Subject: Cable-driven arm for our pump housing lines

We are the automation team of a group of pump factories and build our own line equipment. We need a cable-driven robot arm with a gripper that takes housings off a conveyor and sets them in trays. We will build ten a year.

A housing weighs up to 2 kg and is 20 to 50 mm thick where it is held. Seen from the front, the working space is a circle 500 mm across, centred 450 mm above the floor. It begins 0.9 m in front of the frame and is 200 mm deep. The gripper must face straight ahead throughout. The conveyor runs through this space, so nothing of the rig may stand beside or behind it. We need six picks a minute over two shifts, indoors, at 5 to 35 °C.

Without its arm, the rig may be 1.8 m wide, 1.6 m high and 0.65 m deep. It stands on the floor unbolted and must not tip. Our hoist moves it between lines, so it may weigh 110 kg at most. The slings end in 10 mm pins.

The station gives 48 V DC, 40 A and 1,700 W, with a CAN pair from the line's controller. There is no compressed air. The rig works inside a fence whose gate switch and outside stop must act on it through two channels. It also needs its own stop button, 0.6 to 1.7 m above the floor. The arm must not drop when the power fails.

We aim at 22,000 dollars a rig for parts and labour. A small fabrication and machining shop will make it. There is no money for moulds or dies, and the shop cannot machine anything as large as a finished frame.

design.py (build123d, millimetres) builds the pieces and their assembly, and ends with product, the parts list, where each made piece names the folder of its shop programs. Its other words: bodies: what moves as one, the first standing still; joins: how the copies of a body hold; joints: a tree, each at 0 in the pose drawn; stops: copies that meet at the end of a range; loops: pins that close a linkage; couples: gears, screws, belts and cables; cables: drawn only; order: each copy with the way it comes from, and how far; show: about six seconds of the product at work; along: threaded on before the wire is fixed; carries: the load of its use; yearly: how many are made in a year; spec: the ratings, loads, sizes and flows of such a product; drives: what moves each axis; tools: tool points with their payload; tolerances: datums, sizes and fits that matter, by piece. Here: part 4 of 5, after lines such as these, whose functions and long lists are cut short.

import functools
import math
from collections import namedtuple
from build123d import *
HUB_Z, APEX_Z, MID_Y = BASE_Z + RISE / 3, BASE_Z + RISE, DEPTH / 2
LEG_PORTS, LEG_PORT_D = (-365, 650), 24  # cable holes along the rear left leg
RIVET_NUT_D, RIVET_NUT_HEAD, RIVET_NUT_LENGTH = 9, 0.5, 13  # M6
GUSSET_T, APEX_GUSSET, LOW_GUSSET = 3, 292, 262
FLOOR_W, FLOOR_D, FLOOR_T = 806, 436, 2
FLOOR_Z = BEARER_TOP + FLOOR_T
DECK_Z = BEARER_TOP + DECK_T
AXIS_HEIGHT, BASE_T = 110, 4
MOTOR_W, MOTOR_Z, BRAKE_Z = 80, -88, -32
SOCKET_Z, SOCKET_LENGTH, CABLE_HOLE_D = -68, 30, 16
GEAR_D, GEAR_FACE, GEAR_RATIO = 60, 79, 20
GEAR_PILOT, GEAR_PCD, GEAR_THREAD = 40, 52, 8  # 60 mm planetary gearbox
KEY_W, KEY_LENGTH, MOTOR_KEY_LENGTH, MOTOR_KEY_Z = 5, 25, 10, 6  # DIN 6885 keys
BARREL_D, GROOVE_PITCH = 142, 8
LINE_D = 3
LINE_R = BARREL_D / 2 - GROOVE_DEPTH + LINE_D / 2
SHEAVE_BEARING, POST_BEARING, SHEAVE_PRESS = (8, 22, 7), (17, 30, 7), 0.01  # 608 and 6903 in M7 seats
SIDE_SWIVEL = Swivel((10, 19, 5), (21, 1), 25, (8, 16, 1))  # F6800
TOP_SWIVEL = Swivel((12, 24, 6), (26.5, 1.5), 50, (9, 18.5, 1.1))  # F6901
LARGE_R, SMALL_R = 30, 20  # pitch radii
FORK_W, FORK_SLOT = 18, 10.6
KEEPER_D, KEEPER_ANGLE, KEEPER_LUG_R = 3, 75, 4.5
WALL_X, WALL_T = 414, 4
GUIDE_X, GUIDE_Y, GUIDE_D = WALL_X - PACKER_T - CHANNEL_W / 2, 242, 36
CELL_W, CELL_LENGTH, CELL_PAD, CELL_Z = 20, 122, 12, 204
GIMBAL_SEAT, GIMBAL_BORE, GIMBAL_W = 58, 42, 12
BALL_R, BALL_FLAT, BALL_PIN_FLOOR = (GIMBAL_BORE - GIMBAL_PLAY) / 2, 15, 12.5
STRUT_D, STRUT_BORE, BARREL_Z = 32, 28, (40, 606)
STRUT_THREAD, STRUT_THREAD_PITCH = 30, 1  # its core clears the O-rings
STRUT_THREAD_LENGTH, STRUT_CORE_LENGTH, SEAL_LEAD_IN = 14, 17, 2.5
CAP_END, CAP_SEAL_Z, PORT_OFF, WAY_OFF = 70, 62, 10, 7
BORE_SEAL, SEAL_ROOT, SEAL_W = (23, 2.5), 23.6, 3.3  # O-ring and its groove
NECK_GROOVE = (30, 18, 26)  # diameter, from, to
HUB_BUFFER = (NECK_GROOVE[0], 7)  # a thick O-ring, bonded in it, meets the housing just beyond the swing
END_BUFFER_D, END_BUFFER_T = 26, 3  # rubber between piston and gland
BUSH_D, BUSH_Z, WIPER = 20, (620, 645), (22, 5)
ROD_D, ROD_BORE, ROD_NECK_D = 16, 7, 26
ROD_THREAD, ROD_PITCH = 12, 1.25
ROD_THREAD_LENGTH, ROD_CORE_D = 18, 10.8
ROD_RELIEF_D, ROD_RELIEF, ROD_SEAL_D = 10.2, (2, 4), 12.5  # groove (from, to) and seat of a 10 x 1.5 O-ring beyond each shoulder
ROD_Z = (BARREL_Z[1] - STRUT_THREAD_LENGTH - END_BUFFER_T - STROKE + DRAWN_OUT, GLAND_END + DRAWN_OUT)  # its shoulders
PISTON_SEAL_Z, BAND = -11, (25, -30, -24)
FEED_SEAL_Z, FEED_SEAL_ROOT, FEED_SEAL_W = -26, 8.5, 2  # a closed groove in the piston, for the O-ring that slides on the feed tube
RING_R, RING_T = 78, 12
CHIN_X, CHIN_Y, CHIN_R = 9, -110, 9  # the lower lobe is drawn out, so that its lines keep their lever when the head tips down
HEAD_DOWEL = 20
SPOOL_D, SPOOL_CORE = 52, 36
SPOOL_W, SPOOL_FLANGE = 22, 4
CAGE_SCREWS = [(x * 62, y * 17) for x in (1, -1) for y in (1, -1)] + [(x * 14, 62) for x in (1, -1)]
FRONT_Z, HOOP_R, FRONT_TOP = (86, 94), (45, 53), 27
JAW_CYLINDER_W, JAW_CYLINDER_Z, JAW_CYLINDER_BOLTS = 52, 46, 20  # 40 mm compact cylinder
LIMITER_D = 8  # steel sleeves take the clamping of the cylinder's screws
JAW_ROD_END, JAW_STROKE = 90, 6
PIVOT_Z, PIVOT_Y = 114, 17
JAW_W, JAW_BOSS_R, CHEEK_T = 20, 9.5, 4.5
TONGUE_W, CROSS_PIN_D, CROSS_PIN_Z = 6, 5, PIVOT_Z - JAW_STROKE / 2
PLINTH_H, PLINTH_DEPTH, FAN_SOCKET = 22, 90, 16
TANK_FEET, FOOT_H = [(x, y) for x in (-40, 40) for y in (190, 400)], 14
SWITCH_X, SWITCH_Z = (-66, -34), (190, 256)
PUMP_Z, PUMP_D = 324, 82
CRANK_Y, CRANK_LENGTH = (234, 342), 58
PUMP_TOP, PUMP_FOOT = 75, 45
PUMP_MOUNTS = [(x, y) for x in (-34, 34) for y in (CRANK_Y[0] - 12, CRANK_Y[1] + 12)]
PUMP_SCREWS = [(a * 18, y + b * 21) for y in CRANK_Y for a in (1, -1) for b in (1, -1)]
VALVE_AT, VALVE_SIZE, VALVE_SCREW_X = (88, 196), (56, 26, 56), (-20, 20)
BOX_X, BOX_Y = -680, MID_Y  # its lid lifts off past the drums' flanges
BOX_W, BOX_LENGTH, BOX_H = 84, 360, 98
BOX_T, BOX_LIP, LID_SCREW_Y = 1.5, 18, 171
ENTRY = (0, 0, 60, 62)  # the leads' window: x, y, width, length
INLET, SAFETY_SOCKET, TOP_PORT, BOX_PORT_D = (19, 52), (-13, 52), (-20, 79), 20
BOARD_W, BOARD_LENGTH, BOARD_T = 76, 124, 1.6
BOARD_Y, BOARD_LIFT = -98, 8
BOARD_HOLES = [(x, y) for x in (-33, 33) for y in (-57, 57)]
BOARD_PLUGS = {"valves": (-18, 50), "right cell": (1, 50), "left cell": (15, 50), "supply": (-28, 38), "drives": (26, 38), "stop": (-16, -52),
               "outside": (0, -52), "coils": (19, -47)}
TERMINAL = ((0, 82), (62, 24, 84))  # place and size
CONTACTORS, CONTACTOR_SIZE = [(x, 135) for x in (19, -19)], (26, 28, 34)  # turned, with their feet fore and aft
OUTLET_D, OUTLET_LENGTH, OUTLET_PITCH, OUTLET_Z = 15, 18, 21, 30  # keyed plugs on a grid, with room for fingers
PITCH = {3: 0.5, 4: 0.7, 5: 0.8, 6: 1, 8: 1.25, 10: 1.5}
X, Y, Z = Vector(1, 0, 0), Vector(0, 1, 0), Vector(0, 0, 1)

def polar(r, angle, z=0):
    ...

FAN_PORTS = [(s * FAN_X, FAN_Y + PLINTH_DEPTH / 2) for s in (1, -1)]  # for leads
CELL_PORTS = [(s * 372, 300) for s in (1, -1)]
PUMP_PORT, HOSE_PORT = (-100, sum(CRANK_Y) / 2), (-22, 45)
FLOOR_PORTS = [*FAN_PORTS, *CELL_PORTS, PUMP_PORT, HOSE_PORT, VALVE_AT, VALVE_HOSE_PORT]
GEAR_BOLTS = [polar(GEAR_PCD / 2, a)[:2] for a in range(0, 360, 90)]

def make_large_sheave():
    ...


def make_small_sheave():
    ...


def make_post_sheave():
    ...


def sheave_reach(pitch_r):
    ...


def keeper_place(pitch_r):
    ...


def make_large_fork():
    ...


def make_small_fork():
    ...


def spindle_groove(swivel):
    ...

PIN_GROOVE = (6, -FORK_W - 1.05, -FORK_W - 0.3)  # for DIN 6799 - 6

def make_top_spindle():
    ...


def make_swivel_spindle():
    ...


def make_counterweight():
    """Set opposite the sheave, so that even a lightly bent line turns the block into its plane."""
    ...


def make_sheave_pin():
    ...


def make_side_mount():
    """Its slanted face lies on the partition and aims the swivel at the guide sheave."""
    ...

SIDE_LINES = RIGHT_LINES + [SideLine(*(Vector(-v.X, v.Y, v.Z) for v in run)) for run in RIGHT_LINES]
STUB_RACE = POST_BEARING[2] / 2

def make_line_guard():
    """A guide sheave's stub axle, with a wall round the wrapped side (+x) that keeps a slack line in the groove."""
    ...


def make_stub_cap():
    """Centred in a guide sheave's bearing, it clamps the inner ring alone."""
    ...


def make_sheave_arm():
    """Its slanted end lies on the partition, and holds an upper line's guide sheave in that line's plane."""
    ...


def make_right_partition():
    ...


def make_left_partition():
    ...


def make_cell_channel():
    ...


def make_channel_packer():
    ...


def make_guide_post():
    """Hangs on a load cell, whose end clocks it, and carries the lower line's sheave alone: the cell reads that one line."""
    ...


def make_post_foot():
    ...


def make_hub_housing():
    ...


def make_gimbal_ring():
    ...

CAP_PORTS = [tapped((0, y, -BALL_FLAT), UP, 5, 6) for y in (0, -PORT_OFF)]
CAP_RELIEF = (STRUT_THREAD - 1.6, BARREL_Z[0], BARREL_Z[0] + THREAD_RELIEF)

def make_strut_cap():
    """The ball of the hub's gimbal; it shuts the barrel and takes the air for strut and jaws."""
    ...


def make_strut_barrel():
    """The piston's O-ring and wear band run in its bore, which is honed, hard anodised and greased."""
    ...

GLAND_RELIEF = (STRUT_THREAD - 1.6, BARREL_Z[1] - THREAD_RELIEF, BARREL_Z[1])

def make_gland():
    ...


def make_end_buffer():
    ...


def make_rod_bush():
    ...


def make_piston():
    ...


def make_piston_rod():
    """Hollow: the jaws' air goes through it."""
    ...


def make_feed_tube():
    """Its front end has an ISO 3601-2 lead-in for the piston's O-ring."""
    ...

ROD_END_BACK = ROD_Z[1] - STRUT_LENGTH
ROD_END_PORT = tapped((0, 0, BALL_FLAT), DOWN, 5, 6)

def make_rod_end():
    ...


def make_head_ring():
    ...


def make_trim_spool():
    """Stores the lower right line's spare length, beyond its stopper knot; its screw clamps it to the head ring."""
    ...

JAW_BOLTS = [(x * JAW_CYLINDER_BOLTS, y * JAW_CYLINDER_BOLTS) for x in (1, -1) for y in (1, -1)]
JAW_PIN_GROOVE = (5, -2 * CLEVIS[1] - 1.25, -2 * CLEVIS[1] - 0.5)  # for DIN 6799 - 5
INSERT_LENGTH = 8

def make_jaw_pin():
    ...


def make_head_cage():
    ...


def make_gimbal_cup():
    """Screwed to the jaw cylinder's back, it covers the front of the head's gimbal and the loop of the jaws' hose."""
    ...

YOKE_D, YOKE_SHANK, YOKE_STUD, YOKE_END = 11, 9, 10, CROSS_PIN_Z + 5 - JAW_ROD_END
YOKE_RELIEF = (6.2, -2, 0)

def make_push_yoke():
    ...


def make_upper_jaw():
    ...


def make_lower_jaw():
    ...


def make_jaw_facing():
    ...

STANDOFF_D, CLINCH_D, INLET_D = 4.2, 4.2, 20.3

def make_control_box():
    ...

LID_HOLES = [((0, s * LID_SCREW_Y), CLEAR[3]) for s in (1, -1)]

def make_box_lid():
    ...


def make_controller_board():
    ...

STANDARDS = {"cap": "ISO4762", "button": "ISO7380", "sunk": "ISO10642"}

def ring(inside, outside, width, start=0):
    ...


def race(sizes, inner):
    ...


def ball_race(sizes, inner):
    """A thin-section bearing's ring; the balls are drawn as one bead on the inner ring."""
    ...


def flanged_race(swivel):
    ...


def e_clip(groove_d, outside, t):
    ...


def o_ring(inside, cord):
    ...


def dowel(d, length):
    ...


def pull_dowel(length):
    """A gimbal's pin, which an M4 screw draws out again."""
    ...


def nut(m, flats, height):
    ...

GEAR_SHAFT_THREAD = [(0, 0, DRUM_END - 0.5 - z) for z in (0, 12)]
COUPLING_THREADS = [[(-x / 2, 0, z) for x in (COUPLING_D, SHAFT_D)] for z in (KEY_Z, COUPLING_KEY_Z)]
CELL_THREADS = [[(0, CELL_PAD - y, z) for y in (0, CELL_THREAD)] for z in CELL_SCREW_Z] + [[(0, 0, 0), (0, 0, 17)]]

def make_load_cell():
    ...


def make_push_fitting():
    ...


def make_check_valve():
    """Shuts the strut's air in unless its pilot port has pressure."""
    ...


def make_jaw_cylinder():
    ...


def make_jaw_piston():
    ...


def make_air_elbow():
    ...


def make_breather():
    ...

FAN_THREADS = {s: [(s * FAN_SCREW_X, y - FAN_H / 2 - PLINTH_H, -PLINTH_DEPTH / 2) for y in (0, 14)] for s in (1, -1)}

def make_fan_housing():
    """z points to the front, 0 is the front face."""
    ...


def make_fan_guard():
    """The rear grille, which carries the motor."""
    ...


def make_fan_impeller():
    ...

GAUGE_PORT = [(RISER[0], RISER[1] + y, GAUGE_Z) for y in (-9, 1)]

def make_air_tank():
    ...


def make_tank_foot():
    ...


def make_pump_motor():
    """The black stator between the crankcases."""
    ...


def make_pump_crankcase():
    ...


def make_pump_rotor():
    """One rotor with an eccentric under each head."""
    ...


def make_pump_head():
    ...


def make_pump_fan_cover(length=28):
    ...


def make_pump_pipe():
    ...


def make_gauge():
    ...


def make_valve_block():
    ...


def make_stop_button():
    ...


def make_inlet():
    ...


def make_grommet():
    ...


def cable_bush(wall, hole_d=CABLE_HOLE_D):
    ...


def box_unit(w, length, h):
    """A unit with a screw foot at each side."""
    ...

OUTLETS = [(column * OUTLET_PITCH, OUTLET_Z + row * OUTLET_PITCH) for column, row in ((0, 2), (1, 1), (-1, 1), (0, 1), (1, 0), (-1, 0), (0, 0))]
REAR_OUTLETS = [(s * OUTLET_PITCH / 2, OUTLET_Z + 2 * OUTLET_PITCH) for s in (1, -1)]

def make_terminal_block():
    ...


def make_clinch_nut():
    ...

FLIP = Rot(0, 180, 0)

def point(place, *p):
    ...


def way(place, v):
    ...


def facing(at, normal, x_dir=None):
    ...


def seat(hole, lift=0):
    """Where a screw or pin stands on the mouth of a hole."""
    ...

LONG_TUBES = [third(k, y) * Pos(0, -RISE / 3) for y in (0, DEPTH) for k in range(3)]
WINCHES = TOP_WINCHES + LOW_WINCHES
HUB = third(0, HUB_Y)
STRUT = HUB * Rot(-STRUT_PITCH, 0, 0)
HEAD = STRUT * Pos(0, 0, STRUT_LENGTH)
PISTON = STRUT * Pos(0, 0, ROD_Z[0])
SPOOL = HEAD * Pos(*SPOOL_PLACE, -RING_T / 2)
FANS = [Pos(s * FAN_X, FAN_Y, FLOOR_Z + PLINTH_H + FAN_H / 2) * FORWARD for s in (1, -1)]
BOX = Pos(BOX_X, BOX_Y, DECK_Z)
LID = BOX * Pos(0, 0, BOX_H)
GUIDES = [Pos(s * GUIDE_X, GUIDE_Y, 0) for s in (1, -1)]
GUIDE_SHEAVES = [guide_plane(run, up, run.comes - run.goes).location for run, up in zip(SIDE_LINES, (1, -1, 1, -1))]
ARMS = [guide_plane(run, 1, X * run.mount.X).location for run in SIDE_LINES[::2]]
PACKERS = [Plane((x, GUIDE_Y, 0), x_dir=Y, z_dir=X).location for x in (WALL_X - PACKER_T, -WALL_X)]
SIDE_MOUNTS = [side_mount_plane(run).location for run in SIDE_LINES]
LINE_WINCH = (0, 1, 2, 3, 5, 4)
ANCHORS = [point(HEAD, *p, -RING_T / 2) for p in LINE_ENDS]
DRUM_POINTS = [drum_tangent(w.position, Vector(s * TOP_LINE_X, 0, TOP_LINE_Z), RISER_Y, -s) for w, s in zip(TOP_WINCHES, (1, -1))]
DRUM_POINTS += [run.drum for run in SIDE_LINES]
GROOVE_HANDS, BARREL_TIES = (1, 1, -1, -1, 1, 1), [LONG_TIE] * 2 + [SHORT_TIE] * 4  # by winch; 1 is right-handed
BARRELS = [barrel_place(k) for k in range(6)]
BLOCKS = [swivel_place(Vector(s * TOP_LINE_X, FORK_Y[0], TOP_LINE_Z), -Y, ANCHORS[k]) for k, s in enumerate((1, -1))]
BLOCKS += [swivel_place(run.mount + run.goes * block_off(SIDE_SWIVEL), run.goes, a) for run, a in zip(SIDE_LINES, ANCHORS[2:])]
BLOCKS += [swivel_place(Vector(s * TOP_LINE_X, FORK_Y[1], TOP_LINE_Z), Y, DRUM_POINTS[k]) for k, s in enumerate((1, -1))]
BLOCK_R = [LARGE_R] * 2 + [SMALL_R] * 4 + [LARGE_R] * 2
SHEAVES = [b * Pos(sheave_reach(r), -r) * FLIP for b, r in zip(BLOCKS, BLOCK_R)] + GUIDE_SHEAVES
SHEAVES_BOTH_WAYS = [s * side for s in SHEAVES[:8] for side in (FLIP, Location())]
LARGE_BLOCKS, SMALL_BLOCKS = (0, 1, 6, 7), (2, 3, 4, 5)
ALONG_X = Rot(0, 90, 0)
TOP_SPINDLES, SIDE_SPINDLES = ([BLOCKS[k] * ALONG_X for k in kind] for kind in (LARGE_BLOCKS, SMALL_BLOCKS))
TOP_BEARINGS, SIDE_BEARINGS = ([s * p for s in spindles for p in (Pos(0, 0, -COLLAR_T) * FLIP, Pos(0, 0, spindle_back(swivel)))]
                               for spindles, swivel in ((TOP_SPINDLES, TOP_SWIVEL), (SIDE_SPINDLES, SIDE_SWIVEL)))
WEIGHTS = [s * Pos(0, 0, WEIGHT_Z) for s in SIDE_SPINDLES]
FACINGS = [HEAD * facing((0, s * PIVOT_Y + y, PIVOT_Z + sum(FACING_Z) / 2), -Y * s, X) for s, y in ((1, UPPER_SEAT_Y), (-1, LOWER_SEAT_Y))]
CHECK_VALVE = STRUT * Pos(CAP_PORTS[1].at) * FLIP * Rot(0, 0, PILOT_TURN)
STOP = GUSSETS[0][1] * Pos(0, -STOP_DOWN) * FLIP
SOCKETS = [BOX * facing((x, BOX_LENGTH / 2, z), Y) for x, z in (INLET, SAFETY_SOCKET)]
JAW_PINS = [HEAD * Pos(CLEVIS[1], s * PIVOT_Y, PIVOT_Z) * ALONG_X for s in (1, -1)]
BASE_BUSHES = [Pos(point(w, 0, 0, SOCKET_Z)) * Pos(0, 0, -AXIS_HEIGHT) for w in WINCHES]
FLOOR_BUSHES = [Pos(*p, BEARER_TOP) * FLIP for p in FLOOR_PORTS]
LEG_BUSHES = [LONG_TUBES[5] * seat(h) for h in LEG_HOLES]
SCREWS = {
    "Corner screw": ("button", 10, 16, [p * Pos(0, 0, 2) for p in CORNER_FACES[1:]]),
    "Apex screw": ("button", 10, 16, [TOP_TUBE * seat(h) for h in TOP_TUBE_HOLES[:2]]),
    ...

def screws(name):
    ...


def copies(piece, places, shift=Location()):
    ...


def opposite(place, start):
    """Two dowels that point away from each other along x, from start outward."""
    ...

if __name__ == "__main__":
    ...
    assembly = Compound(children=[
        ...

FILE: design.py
        Pos(WALL_X, MID_Y, DECK_Z) * make_right_partition(),  # Right partition-1
        Pos(-WALL_X, MID_Y, DECK_Z) * make_left_partition(),  # Left partition-1
        *copies(make_side_mount(), SIDE_MOUNTS),  # Side mount
        *copies(make_large_fork(), [BLOCKS[k] for k in LARGE_BLOCKS]),  # Large fork
        *copies(make_small_fork(), [BLOCKS[k] for k in SMALL_BLOCKS]),  # Small fork
        *copies(dowel(KEEPER_D, FORK_W), [b * Pos(keeper_place(r)) for b, r in zip(BLOCKS, BLOCK_R)], Pos(0, 0, -FORK_W / 2)),  # Keeper pin
        *copies(make_top_spindle(), TOP_SPINDLES),  # Top spindle
        *copies(ball_race(TOP_SWIVEL.bearing, True), TOP_BEARINGS),  # Top bearing inner
        *copies(flanged_race(TOP_SWIVEL), TOP_BEARINGS),  # Top bearing outer
        *copies(e_clip(*TOP_SWIVEL.clip), TOP_SPINDLES, Pos(0, 0, spindle_groove(TOP_SWIVEL)[1])),  # Top clip
        *copies(make_swivel_spindle(), SIDE_SPINDLES),  # Swivel spindle
        *copies(ball_race(SIDE_SWIVEL.bearing, True), SIDE_BEARINGS),  # Swivel bearing inner
        *copies(flanged_race(SIDE_SWIVEL), SIDE_BEARINGS),  # Swivel bearing outer
        *copies(e_clip(*SIDE_SWIVEL.clip), SIDE_SPINDLES, Pos(0, 0, spindle_groove(SIDE_SWIVEL)[1])),  # Spindle clip
        *copies(make_counterweight(), WEIGHTS),  # Counterweight
        *copies(make_large_sheave(), [SHEAVES[k] for k in LARGE_BLOCKS]),  # Large sheave
        *copies(make_small_sheave(), [SHEAVES[k] for k in SMALL_BLOCKS]),  # Small sheave
        *copies(race(SHEAVE_BEARING, True), SHEAVES[:8], Pos(0, 0, -SHEAVE_BEARING[2] / 2)),  # Sheave bearing inner
        *copies(race(SHEAVE_BEARING, False), SHEAVES[:8], Pos(0, 0, -SHEAVE_BEARING[2] / 2)),  # Sheave bearing outer
        *copies(ring(8.4, 16, 1.6), SHEAVES_BOTH_WAYS, Pos(0, 0, SHEAVE_BEARING[2] / 2)),  # Sheave washer
        *copies(make_sheave_pin(), SHEAVES[:8], Pos(0, 0, FORK_W / 2)),  # Sheave pin
        *copies(e_clip(6, 12, 0.7), SHEAVES[:8], Pos(0, 0, FORK_W / 2 + PIN_GROOVE[1])),  # Pin clip
        *copies(make_cell_channel(), GUIDES),  # Cell channel
        *copies(make_channel_packer(), PACKERS),  # Channel packer
        *copies(make_load_cell(), GUIDES, Pos(0, 0, CELL_Z)),  # Load cell
        *copies(make_guide_post(), GUIDES),  # Guide post
        *copies(make_post_foot(), GUIDES),  # Post foot
        *copies(make_sheave_arm(), ARMS),  # Sheave arm
        *copies(make_line_guard(), GUIDE_SHEAVES),  # Line guard
        *copies(make_stub_cap(), GUIDE_SHEAVES, Pos(0, 0, STUB_RACE)),  # Stub cap
        *copies(make_post_sheave(), GUIDE_SHEAVES),  # Post sheave
        *copies(race(POST_BEARING, True), GUIDE_SHEAVES, Pos(0, 0, -POST_BEARING[2] / 2)),  # Post bearing inner
        *copies(race(POST_BEARING, False), GUIDE_SHEAVES, Pos(0, 0, -POST_BEARING[2] / 2)),  # Post bearing outer
        HUB * make_hub_housing(),  # Hub housing-1
        *copies(make_gimbal_ring(), [HUB, HEAD]),  # Gimbal ring
        *copies(pull_dowel(14), opposite(HUB * Rot(0, 0, 90), GIMBAL_BORE / 2 + 0.6)),  # Hub dowel
        *copies(pull_dowel(16), opposite(HUB, BALL_PIN_FLOOR) + opposite(HEAD, BALL_PIN_FLOOR)),  # Ball dowel
        *copies(pull_dowel(HEAD_DOWEL), opposite(HEAD * Rot(0, 0, 90), GIMBAL_BORE / 2 + 0.6)),  # Head dowel
        STRUT * make_strut_cap(),  # Strut cap-1
        STRUT * make_strut_barrel(),  # Strut barrel-1
        STRUT * make_feed_tube(),  # Feed tube-1
        STRUT * make_gland(),  # Gland-1
        STRUT * Pos(0, 0, BARREL_Z[1] - STRUT_THREAD_LENGTH - END_BUFFER_T) * make_end_buffer(),  # End buffer-1
        STRUT * Pos(0, 0, sum(NECK_GROOVE[1:]) / 2) * o_ring(*HUB_BUFFER),  # Hub buffer-1
        STRUT * make_rod_bush(),  # Rod bush-1
        STRUT * Pos(0, 0, BUSH_Z[1]) * ring(ROD_D, *WIPER),  # Wiper-1
        PISTON * make_piston(),  # Piston-1
        PISTON * Pos(0, 0, BAND[1] + 0.1) * ring(BAND[0], STRUT_BORE - 0.06, BAND[2] - BAND[1] - 0.2),  # Wear band-1
        *copies(o_ring(*BORE_SEAL), [STRUT * Pos(0, 0, CAP_SEAL_Z), PISTON * Pos(0, 0, PISTON_SEAL_Z)]),  # Bore seal
        PISTON * Pos(0, 0, FEED_SEAL_Z) * o_ring(5.7, 1.5),  # Feed seal-1
        STRUT * make_piston_rod(),  # Piston rod-1
        *copies(o_ring(10, 1.5), [STRUT * Pos(0, 0, z + s * sum(ROD_RELIEF) / 2) for z, s in zip(ROD_Z, (-1, 1))]),  # Rod seal
        HEAD * make_rod_end(),  # Rod end-1
        *copies(make_push_fitting(), [STRUT * seat(CAP_PORTS[0]), HEAD * seat(ROD_END_PORT)]),  # Push fitting
        CHECK_VALVE * make_check_valve(),  # Check valve-1
        HEAD * make_head_ring(),  # Head ring-1
        SPOOL * make_trim_spool(),  # Trim spool-1
        HEAD * make_head_cage(),  # Head cage-1
        *copies(ring(4, 5, INSERT_LENGTH, -INSERT_LENGTH), [HEAD * Pos(*p, RING_T / 2) * FLIP for p in CAGE_SCREWS]),  # Insert
        HEAD * make_jaw_cylinder(),  # Jaw cylinder-1
        *copies(ring(6.4, LIMITER_D, FRONT_Z[1] - FRONT_Z[0]), [HEAD * Pos(*p, FRONT_Z[0]) for p in JAW_BOLTS]),  # Limiter
        HEAD * make_jaw_piston(),  # Jaw piston-1
        HEAD * make_gimbal_cup(),  # Gimbal cup-1
        HEAD * make_air_elbow(),  # Air elbow-1
        HEAD * make_breather(),  # Breather-1
        HEAD * Pos(0, 0, JAW_ROD_END) * make_push_yoke(),  # Push yoke-1
        HEAD * Pos(-JAW_W / 2, 0, CROSS_PIN_Z) * ALONG_X * dowel(CROSS_PIN_D, JAW_W),  # Cross pin-1
        *copies(make_jaw_pin(), JAW_PINS),  # Jaw pin
        *copies(e_clip(5, 11, 0.7), JAW_PINS, Pos(0, 0, JAW_PIN_GROOVE[1])),  # Jaw clip
        HEAD * Pos(0, PIVOT_Y, PIVOT_Z) * make_upper_jaw(),  # Upper jaw-1
        HEAD * Pos(0, -PIVOT_Y, PIVOT_Z) * make_lower_jaw(),  # Lower jaw-1
        *copies(make_jaw_facing(), FACINGS),  # Jaw facing
        *copies(make_fan_housing(), FANS),  # Fan housing
        *copies(make_fan_guard(), FANS),  # Fan motor
        *copies(make_fan_impeller(), FANS),  # Fan impeller
        Location() * make_air_tank(),  # Air tank-1
        *copies(make_tank_foot(), [Pos(*p, FLOOR_Z) for p in TANK_FEET]),  # Tank foot
        Location() * make_pump_motor(),  # Pump motor-1
        Pos(0, 0, PUMP_Z) * make_pump_crankcase(),  # Pump crankcase-1
        Pos(0, 0, PUMP_Z) * make_pump_rotor(),  # Pump rotor-1
        Pos(0, 0, PUMP_Z + PUMP_TOP) * make_pump_head(),  # Pump head-1
        facing((0, CRANK_Y[0] - CRANK_LENGTH / 2, PUMP_Z), -Y) * make_pump_fan_cover(),  # Pump front cover-1
        facing((0, CRANK_Y[1] + CRANK_LENGTH / 2, PUMP_Z), Y) * make_pump_fan_cover(66),  # Pump rear cover-1
        Pos(0, 0, PUMP_Z) * make_pump_pipe(),  # Pump pipe-1
        facing(GAUGE_PORT[0], -Y) * make_gauge(),  # Gauge-1
        Pos(*VALVE_AT, FLOOR_Z) * make_valve_block(),  # Valve block-1
        BOX * make_control_box(),  # Control box-1
        LID * make_box_lid(),  # Box lid-1
        BOX * Pos(0, BOARD_Y, BOARD_LIFT) * make_controller_board(),  # Controller board-1
        *copies(ring(3, STANDOFF_D, BOARD_LIFT), [BOX * Pos(x, y + BOARD_Y) for x, y in BOARD_HOLES]),  # Standoff
        *copies(make_clinch_nut(), [LID * Pos(*p, -BOX_T) * FLIP for p, _ in LID_HOLES]),  # Clinch nut
        BOX * Pos(*TERMINAL[0], BOX_T) * make_terminal_block(),  # Terminal block-1
        *copies(box_unit(*CONTACTOR_SIZE), [BOX * Pos(*p, BOX_T) * Rot(0, 0, 90) for p in CONTACTORS]),  # Contactor
        STOP * make_stop_button(),  # Stop button-1
        STOP * Pos(0, 0, -GUSSET_T) * FLIP * nut(22, 27, 5),  # Button nut-1
        SOCKETS[0] * make_inlet(),  # Power inlet-1
        SOCKETS[1] * make_inlet(),  # Safety socket-1
        *copies(nut(20, 24, 4), SOCKETS, Pos(0, 0, -BOX_T) * FLIP),  # Inlet nut
        BOX * facing((TOP_PORT[0], BOX_LENGTH / 2, TOP_PORT[1]), Y) * make_grommet(),  # Grommet-1
        *copies(cable_bush(BASE_T), BASE_BUSHES),  # Base grommet
        *copies(cable_bush(FLOOR_T), FLOOR_BUSHES),  # Floor grommet
        *copies(cable_bush(7, LEG_PORT_D), LEG_BUSHES),  # Leg grommet
        *screws("Corner screw"),  # Corner screw
        *screws("Apex screw"),  # Apex screw
        *screws("Vent screw"),  # Vent screw
        *screws("Boss screw"),  # Boss screw
        *screws("Lug bolt"),  # Lug bolt
        *screws("Clamp screw"),  # Clamp screw
        *screws("Floor screw"),  # Floor screw
        *screws("Saddle screw"),  # Saddle screw
        *screws("Unit screw"),  # Unit screw
        *screws("Pump screw"),  # Pump screw
        *screws("Valve screw"),  # Valve screw
        *screws("Gearbox screw"),  # Gearbox screw
        *screws("Motor screw"),  # Motor screw
        *screws("Tube screw"),  # Tube screw
        *screws("Cheek screw"),  # Cheek screw
        *screws("Foot screw"),  # Foot screw
        *screws("Flange screw"),  # Flange screw
        *screws("End screw"),  # End screw
        *screws("Cover screw"),  # Cover screw
        *screws("Top plate screw"),  # Top plate screw
        *screws("Low plate screw"),  # Low plate screw
        *screws("Base screw"),  # Base screw
        *screws("Bridge screw"),  # Bridge screw
        *screws("Post screw"),  # Post screw
        *screws("Wall screw"),  # Wall screw
        *screws("Mount screw"),  # Mount screw
        *screws("Arm screw"),  # Arm screw
        *screws("Stub screw"),  # Stub screw
        *screws("Channel screw"),  # Channel screw
        *screws("Cell screw"),  # Cell screw
        *screws("Post bolt"),  # Post bolt
        *screws("Housing screw"),  # Housing screw
        *screws("Cage screw"),  # Cage screw
        *screws("Cylinder screw"),  # Cylinder screw
        *screws("Cup screw"),  # Cup screw
        *screws("Spool screw"),  # Spool screw

        *screws("Terminal screw"),  # Terminal screw
        *screws("Box screw"),  # Box screw
        *screws("Board screw"),  # Board screw
        *screws("Lid screw"),  # Lid screw
    ])


# ================================================================ product
def each(name, *numbers):
    return [f"{name}-{k}" for k in numbers]


def numbered(n, *names):
    return [f"{name}-{n}" for name in names]


def run_of(name, k, count):
    """The k-th set of count copies, from k = 0."""
    return each(name, *range(k * count + 1, (k + 1) * count + 1))


def every(name):
    return run_of(name, 0, len(SCREWS[name][3]))


def made(folder, finish, material="aluminium 6061-T6", **more):
    return {"folder": folder, "material": material, "finish": finish, **more}


def bought(name, finish, material, grams, **more):
    return {"bought": name, "finish": finish, "material": material, "grams": grams, **more}


def thread(d, start, end, male=False, pitch=None):
    return {"male": male, "d": d, "pitch": pitch or PITCH[d], "from": list(start), "to": list(end)}


FRAME_PAINT, PLATE_PAINT, ORANGE, RED, WHITE = "#b4c0d8 paint", "#a3adc0 paint", "#d87408 paint", "#c00a0a paint", "#ececea paint"
BRONZE_GREY, BLACK, OLIVE, STAINLESS = "#968a80 paint", "#1c1c1e paint", "#6a6544 paint", "stainless steel 303"
MOTOR = ("flat servo motor 48 V 200 W 0.64 N m, 80 mm frame, with 2.5 N m spring-applied brake, "
         "battery-free multi-turn absolute encoder and CAN drive")
GEARBOX = "planetary gearbox 60 mm, two stages, 20:1, 44 N m"
FAN = "axial box fan with brushless motor 48 V 60 W, 330 x 386"
COMPRESSOR = ("oil-free twin-head compressor with brushless motor 48 V 350 W, soft start within 9 A, 6 L tank 8 bar, "
              "with pressure switch 7 to 8 bar, check, safety and drain valves, self-draining 5 um filter and regulator")
JAW_CYLINDER = "compact air cylinder 40 x 10, single-acting, spring extends"

PIECES = {
    "Long tube": made("long_tube", FRAME_PAINT),
    "Cable leg": made("cable_leg", FRAME_PAINT),
    "Cross tube": made("cross_tube", FRAME_PAINT),
    "Top tube": made("top_tube", FRAME_PAINT),
    "Corner plug": made("corner_plug", FRAME_PAINT),
    "Blind plug": made("blind_plug", FRAME_PAINT),
    "Leg boss": made("leg_boss", FRAME_PAINT),
    "Front foot": made("front_foot", FRAME_PAINT),
    "Apex plug": made("apex_plug", FRAME_PAINT),
    "Spoke": made("spoke", FRAME_PAINT),
    "Spoke cap": made("spoke_cap", FRAME_PAINT),
    "Brace": made("brace", WHITE),
    "Top sleeve": made("top_sleeve", BRONZE_GREY),
    "Sleeve boss": made("sleeve_boss", BRONZE_GREY),
    "Sleeve lug": made("sleeve_lug", BRONZE_GREY),
    "Lug bush": made("lug_bush", "white plastic", "acetal (POM)"),
    "Apex gusset": made("apex_gusset", PLATE_PAINT),
    "Stop gusset": made("stop_gusset", PLATE_PAINT),
    "Left gusset": made("left_gusset", PLATE_PAINT),
    "Right gusset": made("right_gusset", PLATE_PAINT),
    "Hub plate": made("hub_plate", PLATE_PAINT),
    "Bearer": made("bearer", FRAME_PAINT),
    "Cable saddle": made("cable_saddle", "aluminium", "aluminium 5052-H32"),
    "Right deck": made("right_deck", "#d2dce8 paint"),
    "Left deck": made("left_deck", "#d2dce8 paint"),
    "Shelf rail": made("shelf_rail", PLATE_PAINT),
    "Eye clamp": made("eye_clamp", BRONZE_GREY, "structural steel S355"),
    "Clamp cap": made("clamp_cap", BRONZE_GREY, "structural steel S355"),
    "Floor": made("floor", BLACK, "aluminium 5052-H32"),
    "Top base": made("top_base", ORANGE),
    "Right base": made("right_base", ORANGE),
    "Left base": made("left_base", ORANGE),
    "Motor cheek": made("motor_cheek", ORANGE),
    "Cheek foot": made("cheek_foot", ORANGE),
    "Motor guard": made("motor_guard", ORANGE),
    "End plate": made("end_plate", ORANGE),
    "Rear cover": made("end_cover", FRAME_PAINT),
    "Front cover": made("end_cover", ORANGE),
    "Guide bar": made("guide_bar", FRAME_PAINT),
    "Keeper bar": made("guide_bar", ORANGE),
    "Centre post": made("centre_post", ORANGE),
    "Bearing tube": made("bearing_tube", "aluminium"),
    "Idle hub": made("idle_hub", "aluminium"),
    "Drive hub": made("drive_hub", "aluminium"),
    "Long barrel": made("long_barrel", OLIVE),
    "Right barrel": made("right_barrel", OLIVE),
    "Left barrel": made("left_barrel", OLIVE),
    "Drum flange": made("drum_flange", RED),
    "End washer": made("end_washer", "stainless steel", STAINLESS),
    "Drum shaft": made("drum_shaft", "blackened steel", "steel C45"),
    "Shaft spacer": made("shaft_spacer", "stainless steel", STAINLESS),
    "Front bridge": made("front_bridge", BLACK),
    "Rear bridge": made("rear_bridge", BLACK),
    "Side mount": made("side_mount", BLACK),
    "Right partition": made("right_partition", PLATE_PAINT, "aluminium 5052-H32"),
    "Left partition": made("left_partition", "#b9bfbf paint", "aluminium 5052-H32"),
    "Large fork": made("large_fork", PLATE_PAINT),
    "Small fork": made("small_fork", BLACK),
    "Large sheave": made("large_sheave", BLACK),
    "Small sheave": made("small_sheave", BLACK),
    "Post sheave": made("post_sheave", BLACK),
    "Swivel spindle": made("swivel_spindle", "stainless steel", "stainless steel 420"),
    "Top spindle": made("top_spindle", "blackened steel", "alloy steel 42CrMo4"),
    "Counterweight": made("counterweight", "blackened steel", "free-cutting steel 11SMnPb30"),
    "Sheave arm": made("sheave_arm", BLACK),
    "Line guard": made("line_guard", BLACK),
    "Stub cap": made("stub_cap", "stainless steel", STAINLESS),
    "Sheave pin": made("sheave_pin", "stainless steel", STAINLESS),
    "Jaw pin": made("jaw_pin", "stainless steel", STAINLESS),
    "Cell channel": made("cell_channel", FRAME_PAINT, "aluminium 6063-T6"),
    "Channel packer": made("channel_packer", FRAME_PAINT),
    "Guide post": made("guide_post", WHITE),
    "Post foot": made("post_foot", WHITE),
    "Hub housing": made("hub_housing", "stainless steel", STAINLESS),
    "Gimbal ring": made("gimbal_ring", "nickel", "phosphor bronze"),
    "Strut cap": made("strut_cap", "aluminium", "aluminium 7075-T6",
                      threads=[thread(STRUT_THREAD, (0, 0, CAP_RELIEF[2]), (0, 0, BARREL_Z[0] + STRUT_THREAD_LENGTH - 1), True, STRUT_THREAD_PITCH)]),
    "Strut barrel": made("strut_barrel", "#b5a69c paint",
                         threads=[thread(STRUT_THREAD, (0, 0, z), (0, 0, z + s * STRUT_THREAD_LENGTH), False, STRUT_THREAD_PITCH)
                                  for z, s in zip(BARREL_Z, (1, -1))]),
    "Gland": made("gland", BLACK, threads=[thread(STRUT_THREAD, (0, 0, BARREL_Z[1] - STRUT_THREAD_LENGTH), (0, 0, GLAND_RELIEF[1]), True,
                                                  STRUT_THREAD_PITCH)]),
    "Rod bush": made("rod_bush", "bronze", "phosphor bronze"),
    "End buffer": made("end_buffer", "black rubber", "rubber NBR"),
    "Feed tube": made("feed_tube", "stainless steel", "stainless steel 304"),
    "Piston": made("piston", "aluminium", threads=[thread(ROD_THREAD, (0, 0, -ROD_RELIEF[1]), (0, 0, -ROD_THREAD_LENGTH), False, ROD_PITCH)]),
    "Piston rod": made("piston_rod", "stainless steel", "stainless steel 304",
                       threads=[thread(ROD_THREAD, (0, 0, z + s * ROD_RELIEF[1]), (0, 0, z + s * (ROD_THREAD_LENGTH - 1)), True, ROD_PITCH)
                                for z, s in zip(ROD_Z, (-1, 1))]),
    "Rod end": made("rod_end", "aluminium", "aluminium 7075-T6",
                    threads=[thread(ROD_THREAD, (0, 0, ROD_END_BACK + ROD_RELIEF[1]), (0, 0, ROD_END_BACK + ROD_THREAD_LENGTH), False, ROD_PITCH)]),
    "Head ring": made("head_ring", "#8f9cb4 paint"),
    "Trim spool": made("trim_spool", ORANGE),
    "Push yoke": made("push_yoke", "stainless steel", STAINLESS, threads=[thread(8, (0, 0, -YOKE_STUD), (0, 0, YOKE_RELIEF[1]), True)]),
    "Gimbal cup": made("gimbal_cup", BLACK),
    "Head cage": made("head_cage", "#e6e6e4 plastic", "PA12"),
    "Upper jaw": made("upper_jaw", "#e6e6e4 plastic", "PA12"),
    "Lower jaw": made("lower_jaw", "#e6e6e4 plastic", "PA12"),
    "Jaw facing": made("jaw_facing", "#d8d8d4 plastic", "rubber NBR"),
    "Control box": made("control_box", PLATE_PAINT, "aluminium 5052-H32"),
    "Box lid": made("box_lid", PLATE_PAINT, "aluminium 5052-H32"),
    "Controller board": made("controller_board", "green", "FR4"),
    **{name: {"bought": f"{STANDARDS[kind]} M{m}x{length}", "finish": "zinc steel"} for name, (kind, m, length, _) in SCREWS.items()},
    "Lug nut": {"bought": "ISO7040 M10", "finish": "zinc steel"},
    "Rivet nut": bought("rivet nut M6, thin head", "zinc steel", "cold-heading steel C10C", 4,
                        threads=[thread(6, (0, 0, RIVET_NUT_HEAD), (0, 0, -RIVET_NUT_LENGTH))]),
    "Corner washer": {"bought": "ISO7089 M10", "finish": "zinc steel"},
    "Base washer": {"bought": "ISO7089 M5", "finish": "zinc steel"},
    "Sheave washer": {"bought": "ISO7089 M8"},
    "Set screw": {"bought": "ISO4026 M5x5"},
    "Spindle clip": {"bought": "DIN6799 8"},
    "Top clip": {"bought": "DIN6799 9"},
    "Pin clip": {"bought": "DIN6799 6"},
    "Jaw clip": {"bought": "DIN6799 5"},
    "Insert": {"bought": f"INSERT M4x{INSERT_LENGTH}"},
    "Standoff": {"bought": f"STANDOFF M3x{BOARD_LIFT}"},
    "Clinch nut": {"bought": "CLINCH M3"},
    **{name: bought(f"pull dowel DIN 7979 D, 6 x {length}, M4", "steel", "bearing steel 100Cr6", 3)
       for name, length in (("Hub dowel", 14), ("Ball dowel", 16), ("Head dowel", HEAD_DOWEL))},
    "Keeper pin": {"bought": f"ISO2338 {KEEPER_D}x{FORK_W}"},
    "Cross pin": {"bought": f"ISO2338 5x{JAW_W}"},
    "Sheave bearing inner": {"bought": "BEARING 608"},
    "Sheave bearing outer": {"bought": "BEARING 608"},
    "Post bearing inner": {"bought": "BEARING 6903"},
    "Post bearing outer": {"bought": "BEARING 6903"},
    "Swivel bearing inner": bought("flanged ball bearing F6800, 10 x 19 x 5", "steel", "bearing steel 100Cr6", 2),
    "Swivel bearing outer": bought("flanged ball bearing F6800, 10 x 19 x 5", "steel", "bearing steel 100Cr6", 4),
    "Top bearing inner": bought("flanged ball bearing F6901, 12 x 24 x 6", "steel", "bearing steel 100Cr6", 4),
    "Top bearing outer": bought("flanged ball bearing F6901, 12 x 24 x 6", "steel", "bearing steel 100Cr6", 8),
    "End bearing inner": {"bought": "BEARING 6201"},
    "End bearing outer": {"bought": "BEARING 6201"},
    "Drum bearing inner": bought("sealed ball bearing 61814 C3, 70 x 90 x 10", "steel", "bearing steel 100Cr6", 55),
    "Drum bearing outer": bought("sealed ball bearing 61814 C3, 70 x 90 x 10", "steel", "bearing steel 100Cr6", 85),
    "Eye bearing": bought("spherical plain bearing GE10, 10 x 19 x 9", "steel", "bearing steel 100Cr6", 12),
    "Bore seal": {"bought": "ORING 23x2.5", "material": "rubber NBR"},
    "Hub buffer": {"bought": "ORING 30x7", "material": "rubber NBR"},
    "Feed seal": {"bought": "ORING 5.7x1.5", "material": "rubber NBR"},
    "Rod seal": {"bought": "ORING 10x1.5", "material": "rubber NBR"},
    "Wiper": bought("rod wiper 16 x 22 x 5", "black rubber", "rubber NBR", 2),
    "Wear band": bought("split piston wear band 28 x 25 x 6", "#7a5a30 plastic", "PTFE", 2, flexible=True),
    "Key": bought(f"parallel key DIN 6885 A 5 x 5 x {KEY_LENGTH}", "steel", "steel C45", 5),
    "Motor key": bought(f"parallel key DIN 6885 A 5 x 5 x {MOTOR_KEY_LENGTH}", "steel", "steel C45", 2),
    "Coupling": bought("bellows coupling 40 x 76, 30 N m, 14 mm bores with keyways", "aluminium", "aluminium 7075-T6", 190,
                       threads=[thread(5, *ends) for ends in COUPLING_THREADS]),
    "Motor case": bought(MOTOR, "#2a2a2c paint", "aluminium A380", 330),
    "Motor stator": bought(MOTOR, "copper", "electrical steel M270-35A", 340),
    "Motor drive": bought(MOTOR, "green plastic", "FR4", 40),
    "Motor rotor": bought(MOTOR, "steel", "steel C45", 250),
    "Brake": bought(MOTOR, "#c4cfe2 paint", "aluminium 6061-T6", 340),
    "Brake disc": bought(MOTOR, "blackened steel", "steel C45", 50),
    "Gearbox case": bought(GEARBOX, "blackened steel", "alloy steel 42CrMo4", 650,
                           threads=[thread(5, (*p, GEAR_FACE), (*p, GEAR_FACE - GEAR_THREAD)) for p in GEAR_BOLTS]),
    "Gearbox input": bought(GEARBOX, "steel", "alloy steel 42CrMo4", 130),
    "Gearbox output": bought(GEARBOX, "steel", "alloy steel 42CrMo4", 320, threads=[thread(5, *GEAR_SHAFT_THREAD)]),
    "Load cell": bought("bending beam load cell 100 kg, 2 mV/V", "#2a2a2c paint", "aluminium 7075-T6", 120,
                        threads=[thread(8, *ends) for ends in CELL_THREADS]),
    "Push fitting": bought("push-in fitting M5 for 4 mm hose, with sealing washer", "nickel", "brass C360", 3,
                           threads=[thread(5, (0, 0, 0), (0, 0, -4), True)]),
    "Check valve": bought("pilot-operated check valve M5, 10 bar, with manual release, push-in for 4 mm hose, pilot port on a locking banjo",
                          "nickel", "brass C360", 14, threads=[thread(5, (0, 0, 0), (0, 0, -4), True)]),
    "Jaw cylinder": bought(JAW_CYLINDER, BLACK, "aluminium 6063-T6", 170,
                           threads=[thread(6, (*p, z), (*p, z + s * 12)) for p in JAW_BOLTS for z, s in ((FRONT_Z[0], -1), (JAW_CYLINDER_Z, 1))]),
    "Limiter": bought("compression limiter for M6, 8 x 8", "zinc steel", "steel DC01", 1),
    "Jaw piston": bought(JAW_CYLINDER, "steel", "stainless steel 303", 60, threads=[thread(8, (0, 0, JAW_ROD_END), (0, 0, JAW_ROD_END - 12))]),
    "Air elbow": bought(JAW_CYLINDER, "white plastic", "acetal (POM)", 6),
    "Breather": bought(JAW_CYLINDER, "white plastic", "acetal (POM)", 2),
    "Fan housing": bought(FAN, "#e2e6e4 plastic", "PP", 1300, threads=[thread(6, *ends) for ends in FAN_THREADS.values()]),
    "Fan motor": bought(FAN, "#222224 plastic", "PA6-GF30", 900),
    "Fan impeller": bought(FAN, "#28282a plastic", "PA6-GF30", 400),
    "Air tank": bought(COMPRESSOR, "#f0f0f0 paint", "mild steel S235", 4200,
                       threads=[thread(8, (*p, FLOOR_Z + FOOT_H), (*p, FLOOR_Z + FOOT_H + 14)) for p in TANK_FEET]
                       + [thread(10, *GAUGE_PORT, False, 1)]
                       + [thread(6, (*p, PUMP_Z - PUMP_FOOT), (*p, PUMP_Z - PUMP_FOOT + 4.5), True) for p in PUMP_MOUNTS]),
    "Tank foot": bought("machine foot 30 x 14, M8 stud and M6 insert", "#303032 plastic", "PA6", 20,
                        threads=[thread(6, (0, 0, 0), (0, 0, 11)), thread(8, (0, 0, FOOT_H), (0, 0, FOOT_H + 12), True)]),
    "Pump motor": bought(COMPRESSOR, "#262628 paint", "electrical steel M400-50A", 1400),
    "Pump rotor": bought(COMPRESSOR, "steel", "steel C45", 500),
    "Pump crankcase": bought(COMPRESSOR, "#d4d4d6 paint", "aluminium A380", 1800,
                             threads=[thread(4, (*p, PUMP_TOP), (*p, PUMP_TOP - 6)) for p in PUMP_SCREWS]
                             + [thread(6, (*p, -PUMP_FOOT), (*p, 5 - PUMP_FOOT)) for p in PUMP_MOUNTS]),
    "Pump head": bought(COMPRESSOR, "#3a3a3c paint", "aluminium A380", 160),
    "Pump front cover": bought(COMPRESSOR, "#1c1c1e plastic", "PP", 70),
    "Pump rear cover": bought(COMPRESSOR, "#1c1c1e plastic", "PP", 260),
    "Pump pipe": bought(COMPRESSOR, "#0a8cc8 plastic", "PA6", 50),
    "Gauge": bought("pressure gauge 40 mm, 10 bar, M10 x 1 at the back", "#0a6ca8 plastic", "brass C360", 60,
                    threads=[thread(10, (0, 0, 0), (0, 0, -8), True, 1)]),
    "Valve block": bought("valve block 24 V 5 W: relieving proportional regulator with pressure transducer, both 0 to 10 V for 0 to 10 bar, "
                          "closed-centre 3/3 poppet valve for the jaws, normally shut 3/2 pilot valve, silencer", "#4a4a4e paint",
                          "aluminium 6061-T6", 280, threads=[thread(4, (x, 0, 0), (x, 0, 10)) for x in VALVE_SCREW_X]),
    "Terminal block": bought("fused distribution block 48 V 40 A with nine keyed outlets and their plugs, and CAN loop", "#8c8c88 plastic",
                             "PA6 V0", 180),
    "Contactor": bought("DC contactor 60 V 50 A, coil 24 V 1.5 W, with mirror contact", "#303032 plastic", "PBT-GF30 V0", 90),
    "Stop button": bought("emergency stop button 22 mm, two break contacts 24 V 2 A", "#c00a0a plastic", "PA6 V0", 45,
                          threads=[thread(22, (0, 0, 0), (0, 0, -12), True, 1.5)]),
    "Power inlet": bought("keyed panel inlet 48 V 40 A with CAN pair", "#303032 plastic", "PA6 V0", 30,
                          threads=[thread(20, (0, 0, 0), (0, 0, -14), True, 1.5)]),
    "Safety socket": bought("keyed panel socket, four poles, 24 V 4 A", "#303032 plastic", "PA6 V0", 20,
                            threads=[thread(20, (0, 0, 0), (0, 0, -14), True, 1.5)]),
    "Button nut": bought("lock nut M22 x 1.5", "#303032 plastic", "PA6 V0", 2, threads=[thread(22, (0, 0, 0), (0, 0, 5), False, 1.5)]),
    "Inlet nut": bought("lock nut M20 x 1.5", "#303032 plastic", "PA6 V0", 2, threads=[thread(20, (0, 0, 0), (0, 0, 4), False, 1.5)]),
    "Grommet": bought("cable grommet 20 x 15", "black rubber", "rubber EPDM", 2),
    "Base grommet": bought("split push-in cable grommet 16, for 4 mm plate", "black rubber", "rubber EPDM", 1),
    "Floor grommet": bought("split push-in cable grommet 16, for 2 mm sheet", "black rubber", "rubber EPDM", 1),
    "Leg grommet": bought("split push-in cable grommet 24, for tube", "black rubber", "rubber EPDM", 2),
}

# ---------------------------------------------------------------- what moves as one
SHEAVE_NAMES = each("Large sheave", 1, 2) + each("Small sheave", 1, 2, 3, 4) + each("Large sheave", 3, 4) + each("Post sheave", 1, 2, 3, 4)
SHEAVE_BEARING_NAMES = [("Sheave bearing", n) for n in range(1, 9)] + [("Post bearing", n) for n in range(1, 5)]
SHEAVE_RINGS = [f"{name} outer-{n}" for name, n in SHEAVE_BEARING_NAMES]
MOUNT_NAMES = ["Front bridge-1"] * 2 + each("Side mount", 1, 2, 3, 4) + ["Rear bridge-1"] * 2
FORK_NAMES = each("Large fork", 1, 2) + each("Small fork", 1, 2, 3, 4) + each("Large fork", 3, 4)
BARREL_NAMES = each("Long barrel", 1, 2) + each("Right barrel", 1, 2) + each("Left barrel", 1, 2)
TOP_PARTS = [(f"Top spindle-{n}", f"Top clip-{n}", "Top bearing", (2 * n - 1, 2 * n)) for n in range(1, 5)]
SIDE_PARTS = [(f"Swivel spindle-{n}", f"Spindle clip-{n}", "Swivel bearing", (2 * n - 1, 2 * n)) for n in range(1, 5)]
SWIVEL_PARTS = TOP_PARTS[:2] + SIDE_PARTS + TOP_PARTS[2:]  # by block: spindle, clip, kind of bearing and its two copies
BODIES = {
    "frame": ["Long tube-1"],
    "hub gimbal": ["Gimbal ring-1"],
    "strut": ["Strut cap-1", "Strut barrel-1", "Feed tube-1", "Gland-1", "Rod bush-1", "Wiper-1", "Bore seal-1", *each("Ball dowel", 1, 2),
              "Push fitting-1", "Check valve-1", "Hub buffer-1", "End buffer-1"],
    "rod": ["Piston rod-1", "Piston-1", "Wear band-1", "Bore seal-2", "Feed seal-1", *each("Rod seal", 1, 2), "Rod end-1", "Push fitting-2",
            *each("Ball dowel", 3, 4)],
    "head gimbal": ["Gimbal ring-2"],
    "head": ["Head ring-1", "Head cage-1", "Jaw cylinder-1", "Air elbow-1", "Gimbal cup-1", *every("Cup screw"), "Trim spool-1", "Breather-1",
             "Spool screw-1", *each("Head dowel", 1, 2), *each("Jaw pin", 1, 2), *each("Jaw clip", 1, 2),
             *run_of("Insert", 0, 6), *run_of("Limiter", 0, 4), *every("Cage screw"), *every("Cylinder screw")],
    "jaw piston": ["Jaw piston-1", "Push yoke-1", "Cross pin-1"],
    "upper jaw": ["Upper jaw-1", "Jaw facing-1"], "lower jaw": ["Lower jaw-1", "Jaw facing-2"],
    "fan 1": ["Fan impeller-1"], "fan 2": ["Fan impeller-2"], "pump rotor": ["Pump rotor-1"],
}
DRUM_PIECES = ("Idle hub", "Drive hub", "Gearbox output", "Key", "Drum bearing outer", "End washer", "End screw")
BLOCK_PIECES = ("Keeper pin", "Sheave pin", "Pin clip", "Sheave bearing inner")
for k in range(6):
    BODIES[f"drum {k + 1}"] = [BARREL_NAMES[k], *numbered(k + 1, *DRUM_PIECES), *run_of("Drum flange", k, 2),
                               *run_of("Flange screw", k, 6)]
    BODIES[f"rotor {k + 1}"] = numbered(k + 1, "Motor rotor", "Brake disc", "Motor key", "Gearbox input")
for n in (1, 2):
    BODIES[f"drum {n}"] += [*each("Key", n + 6, n + 8), *run_of("Set screw", n - 1, 2),
                            *numbered(n, "Coupling", "Drum shaft", "Shaft spacer", "End bearing inner")]
for k, (axle, clip, kind, pair) in enumerate(SWIVEL_PARTS):
    BODIES[f"block {k + 1}"] = [FORK_NAMES[k], axle, clip, *each(f"{kind} inner", *pair), *numbered(k + 1, *BLOCK_PIECES),
                                *run_of("Sheave washer", k, 2)]
for k in SMALL_BLOCKS:
    BODIES[f"block {k + 1}"] += [f"Counterweight-{k - 1}", f"Set screw-{k + 3}"]
for k in range(12):
    BODIES[f"sheave {k + 1}"] = [SHEAVE_NAMES[k], SHEAVE_RINGS[k]]

# ---------------------------------------------------------------- joins; the frame is TIG welded
TUBES = each("Long tube", 1, 2, 3, 4, 5) + ["Cable leg-1"]
CROSS = ["Top tube-1", "Cross tube-1", "Cross tube-2"]
GUSSET_NAMES = [["Apex gusset-1", "Left gusset-1", "Right gusset-1"], ["Stop gusset-1", "Left gusset-2", "Right gusset-2"]]  # front, rear
WELDS = [(TUBES[3 * e + t], other) for e in (0, 1) for k in range(3) for t in ((k + 1) % 3, (k + 2) % 3)
         for other in (CROSS[k], GUSSET_NAMES[e][k])]
WELDS += [("Blind plug-1", CROSS[1]), ("Leg boss-1", TUBES[2])] + [(f"Corner plug-{k}", CROSS[1 + k // 2]) for k in (1, 2, 3)]
WELDS += [(p, CROSS[0]) for p in ("Apex plug-1", "Apex plug-2", "Top sleeve-1")]
WELDS += [(f"Front foot-{k}", CROSS[k]) for k in (1, 2)]
WELDS += [(f"Spoke-{k + 1}", other) for k in range(3) for other in (TUBES[k], f"Spoke cap-{k + 1}", "Hub plate-1")]
WELDS += [(f"Brace-{k + 1}", other) for k, leg in enumerate((1, 2, 4, 5)) for other in (TUBES[leg], "Top sleeve-1")]
WELDS += [(p, "Top sleeve-1") for p in ("Sleeve boss-1", "Sleeve lug-1", "Sleeve lug-2")]
WELDS += [(p, TUBES[t]) for p in run_of("Bearer", 0, 4) + ["Right deck-1", "Left deck-1"] for t in (0, 3)]
WELDS += [(f"Shelf rail-{r}", names[0]) for r in (1, 2) for names in GUSSET_NAMES]
PRESSED = [(f"Eye bearing-{k}", f"Eye clamp-{k}") for k in range(1, 5)]
PRESSED += [(f"{hub}-{k + 1}", BARREL_NAMES[k]) for k in range(6) for hub in ("Idle hub", "Drive hub")]
PRESSED += [(f"Drum bearing outer-{k}", f"Idle hub-{k}") for k in range(1, 7)]
PRESSED += [(f"Keeper pin-{k + 1}", name) for k, name in enumerate(FORK_NAMES)]
PRESSED += [(p, home) for (*_, kind, pair), home in zip(SWIVEL_PARTS, MOUNT_NAMES) for p in each(f"{kind} outer", *pair)]
PRESSED += [(parts[0], name) for parts, name in zip(SWIVEL_PARTS, FORK_NAMES)] + list(zip(SHEAVE_RINGS, SHEAVE_NAMES))
PRESSED += [(f"{pin}-{k}", home) for pin, home in (("Hub dowel", "Hub housing-1"), ("Ball dowel", "Strut cap-1"), ("Head dowel", "Head ring-1"))
            for k in (1, 2)]
PRESSED += [("Ball dowel-3", "Rod end-1"), ("Ball dowel-4", "Rod end-1"), ("Cross pin-1", "Push yoke-1"), ("Rod bush-1", "Gland-1"),
            ("Wiper-1", "Gland-1")]
PRESSED += [(f"Key-{k}", f"Gearbox output-{k}") for k in range(1, 7)] + [(f"Motor key-{k}", f"Motor rotor-{k}") for k in range(1, 7)]
PRESSED += [(p, "Pump crankcase-1") for p in ("Pump front cover-1", "Pump rear cover-1", "Pump pipe-1")]  # they come fitted
BUSH_HOMES = each("Top base", 1, 2) + ["Right base-1"] * 2 + ["Left base-1"] * 2
PRESSED += [(f"Base grommet-{k + 1}", home) for k, home in enumerate(BUSH_HOMES)]
PRESSED += [(p, "Floor-1") for p in run_of("Floor grommet", 0, len(FLOOR_PORTS))] + [(p, "Cable leg-1") for p in each("Leg grommet", 1, 2)]
PRESSED += [(p, "Head cage-1") for p in run_of("Insert", 0, 6)]  # they are melted in
PRESSED += [("Rivet nut-1", "Top tube-1")]  # it is upset behind the tube's wall
PRESSED += [(p, "Control box-1") for p in run_of("Standoff", 0, 4) + run_of("Clinch nut", 0, 2)]
JOINS = [[*pair, "weld"] for pair in WELDS] + [[*pair, "press"] for pair in PRESSED]
JOINS += [[f"{half}-{k + 1}", CROSS[2 - k // 2], "clamp"] for k in range(4) for half in ("Eye clamp", "Clamp cap")]
GLUED = [("Feed tube-1", "Strut cap-1"), ("Hub buffer-1", "Strut cap-1"), ("End buffer-1", "Gland-1"), ("Jaw facing-1", "Upper jaw-1"),
         ("Jaw facing-2", "Lower jaw-1")]
JOINS += [[*pair, "glue"] for pair in GLUED]


# ---------------------------------------------------------------- lines, leads and hoses
def wrap(k, target):
    """A line's points round the sheave of block k, from its swivel axis toward target."""
    r, to = BLOCK_R[k], (BLOCKS[k].inverse() * Pos(target)).position
    centre = Vector(sheave_reach(r), -r)
    last = math.degrees(math.atan2(to.Y - centre.Y, to.X - centre.X) + math.acos(r / (to - centre).length))
    return [[f"block {k + 1}", point(BLOCKS[k], centre + Vector(polar(r, a))), way(BLOCKS[k], polar(1, a - 90))] for a in (90, (90 + last) / 2, last)]


def coil(body, place, r, start, sweep, lead):
    """Turns round z of place: from start (angle, z) through sweep degrees; lead is the rise in a right-handed turn."""
    count, hand = math.ceil(abs(sweep) / 45), math.copysign(1, sweep)
    return [[body, point(place, *polar(r, start[0] + a, start[1] + lead * a / 360)),
             way(place, Vector(polar(hand * r, start[0] + a + 90, hand * lead / math.tau)).normalized())]
            for a in (sweep * n / count for n in range(count + 1))]


def wound(k):
    """Line k in its groove, from its hole to where it leaves; five turns and more always stay there."""
    w = LINE_WINCH[k]
    start, leaves, lead = BARREL_TIES[w].at[2], point(BARRELS[w].inverse(), DRUM_POINTS[k]).Z, GROOVE_HANDS[w] * GROOVE_PITCH
    turns = coil(f"drum {w + 1}", BARRELS[w], LINE_R, (0, start), 360 * (leaves - start) / lead, lead)
    return turns[:-3] + [["frame", at, to] for _, at, to in turns[-3:]]


def round_guide(run):
    """A side line's points round its guide sheave."""
    axis = run.comes.cross(run.goes).normalized()
    return [["frame", run.centre + to.cross(axis) * SMALL_R, to] for to in (run.comes, (run.comes + run.goes).normalized(), run.goes)]


def drum_hand(k):
    """1 if line k is paid out while its drum turns right-handed about the winch's z."""
    winch = WINCHES[LINE_WINCH[k]]
    return math.copysign(1, way(winch, Z).cross(DRUM_POINTS[k] - winch.position).dot(wound(k)[-1][2]))


def line(k):
    front = wrap(k, ANCHORS[k])
    rear = [[body, at, -to] for body, at, to in wrap(k + 6, DRUM_POINTS[k])[::-1]] if k < 2 else round_guide(SIDE_LINES[k - 2])
    return [*wound(k), *rear, *front, ["head", ANCHORS[k], front[-1][2]]]


def route(d, *corners, body="frame"):
    """A lead along straight runs, with bends of a little over three diameters."""
    pts = [Vector(p) for p in corners]
    ways = [(b - a).normalized() for a, b in zip(pts, pts[1:])]
    through = [[body, pts[0], ways[0]]]
    for p, a, b in zip(pts[1:], ways, ways[1:]):
        back = 3.3 * d * math.tan(math.radians(a.get_angle(b)) / 2)
        through += [[body, p - a * back, a], [body, p + b * back, b]]
    return through + [[body, pts[-1], ways[-1]]]


def cable(d, through, finish="black rubber"):
    return {"d": d, "finish": finish, "through": [[body, [round(v, 2) for v in at], [round(v, 4) for v in to]] for body, at, to in through]}


LINES = [line(k) for k in range(6)]  # 3 mm UHMWPE braid; the knots are left out
SPARE_R, SPARE_Z = (SPOOL_CORE + LINE_D) / 2 + 0.1, -SPOOL_FLANGE - LINE_D / 2 - 0.3
SPARE = [["head", point(HEAD, CHIN_X + x, CHIN_Y + y, z), way(HEAD, to)] for x, y, z, to in ((0, 0, 1, Z), (10, 0, 11, X), (20, 0, 1, -Z),
                                                                                            (32, 2, -RING_T, X))]
SPARE += coil("head", SPOOL, SPARE_R, (0, SPARE_Z), 1170, -LINE_D - 0.1)  # the lower right line's tail, on its spool
PLUGS = [point(w, 0, -MOTOR_W / 2 - SOCKET_LENGTH, SOCKET_Z) for w in WINCHES]
TRAY_Z, OUTLET_Y = 14, [TERMINAL[0][1] + s * (TERMINAL[1][1] / 2 + OUTLET_LENGTH) for s in (-1, 1)]


def onto_plug(name, height):
    """A lead's last two corners, in the box, as it comes down on one of the board's plugs."""
    x, y = BOARD_PLUGS[name]
    return [(x, y + BOARD_Y, height), (x, y + BOARD_Y, BOARD_LIFT + BOARD_T + 6)]


def cell_lead(k):
    x, (px, py), top = (1, -1)[k] * GUIDE_X, CELL_PORTS[k], CELL_Z + CELL_LENGTH
    return [(x, GUIDE_Y, top), (x, GUIDE_Y, top + 18), (px, py, top + 18), (px, py, TRAY_Z)]


# Leads under the floor, from front to rear as they lie side by side: diameter, way down, and for one that goes to the
# board its plug there, where it rises between the power leads, and how high it runs.
UNDERFLOOR = [
    (6, [PLUGS[5], (PLUGS[5].X, PLUGS[5].Y, TRAY_Z)], None),
    (4, [(*VALVE_AT, FLOOR_Z + FAN_SOCKET), (*VALVE_AT, TRAY_Z)], ("valves", -OUTLET_PITCH / 2, 44)),
    (6, [PLUGS[2], (PLUGS[2].X, PLUGS[2].Y, TRAY_Z)], None),
    (6, [PLUGS[3], (PLUGS[3].X, PLUGS[3].Y, TRAY_Z)], None),
    (3, cell_lead(0), ("right cell", OUTLET_PITCH / 2, 44)),
    (4, [(*FAN_PORTS[0], FLOOR_Z + FAN_SOCKET), (*FAN_PORTS[0], TRAY_Z)], None),
    (6, [(SWITCH_X[0], PUMP_PORT[1], 236), (*PUMP_PORT, 236), (*PUMP_PORT, TRAY_Z)], None),
    (4, [(*FAN_PORTS[1], FLOOR_Z + FAN_SOCKET), (*FAN_PORTS[1], TRAY_Z)], None),
    (3, cell_lead(1), ("left cell", OUTLET_PITCH / 2, 58)),
    (6, [PLUGS[4], (PLUGS[4].X, PLUGS[4].Y, TRAY_Z)], None),
]
LEADS, outlets = [], iter(OUTLETS)
for k, (d, down, signal) in enumerate(UNDERFLOOR):
    lane = ENTRY[1] + sum(other[0] + 0.5 for other in UNDERFLOOR[:k]) + d / 2 - 26
    x, z = signal[1:] if signal else next(outlets)
    inside = [point(BOX, *p) for p in [(x, lane, z), *(onto_plug(signal[0], z) if signal else [(x, OUTLET_Y[0], z)])]]
    LEADS.append(cable(d, route(d, *down, (down[-1][0], inside[0].Y, TRAY_Z), (inside[0].X, inside[0].Y, TRAY_Z), *inside),
                       "grey rubber" if signal else "black rubber"))
SIDE_LANE, BUTTON_BACK = BOX_W / 2 - 5.5, point(STOP, 0, 0, -34)


def down_the_leg(out, across, depth):
    """A lead's corners in the cable leg, and the one behind the box's grommet; out is how far it lies toward the leg's ends."""
    top, low = (point(LONG_TUBES[5], x + s * out, across, -depth) for x, s in zip(LEG_PORTS, (-1, 1)))
    return top, low, Vector(low.X, BOX_Y + BOX_LENGTH / 2 - 18, low.Z)


for k, s in enumerate((1, -1)):
    top, *rest = down_the_leg(-2, s * 3.2, 8)
    z, outlet = top.Z, point(BOX, REAR_OUTLETS[k][0], OUTLET_Y[1], REAR_OUTLETS[k][1])
    LEADS.append(cable(6, route(6, PLUGS[k], (PLUGS[k].X, PLUGS[k].Y, z), *[(PLUGS[k].X, 420, z)] * (k == 0),
                                (top.X, 420 if k == 0 else PLUGS[k].Y, z), top, *rest, outlet + Y * 12, outlet)))
top, *rest = down_the_leg(4, 0, 14)  # the stop button's four cores
LEADS.append(cable(5, route(5, BUTTON_BACK, (0, 432, BUTTON_BACK.Z), (0, 432, top.Z), (top.X, 432, top.Z), top, *rest,
                            *[point(BOX, *p) for p in ((-SIDE_LANE, 130, 76), (-SIDE_LANE, -110, 76), *onto_plug("stop", 76))]), "grey rubber"))
LEADS.append(cable(5, route(5, (-60, PUMP_PORT[1], SWITCH_Z[1]), (-60, PUMP_PORT[1], PUMP_Z),
                            (-PUMP_D / 2 - 2, PUMP_PORT[1], PUMP_Z))))  # pressure switch to pump motor
(K_X, K_Y), K_TOP, INLET_BACK, BLOCK_BACK = CONTACTORS[0], BOX_T + CONTACTOR_SIZE[2], BOX_LENGTH / 2 - 14, OUTLET_Y[1] - OUTLET_LENGTH
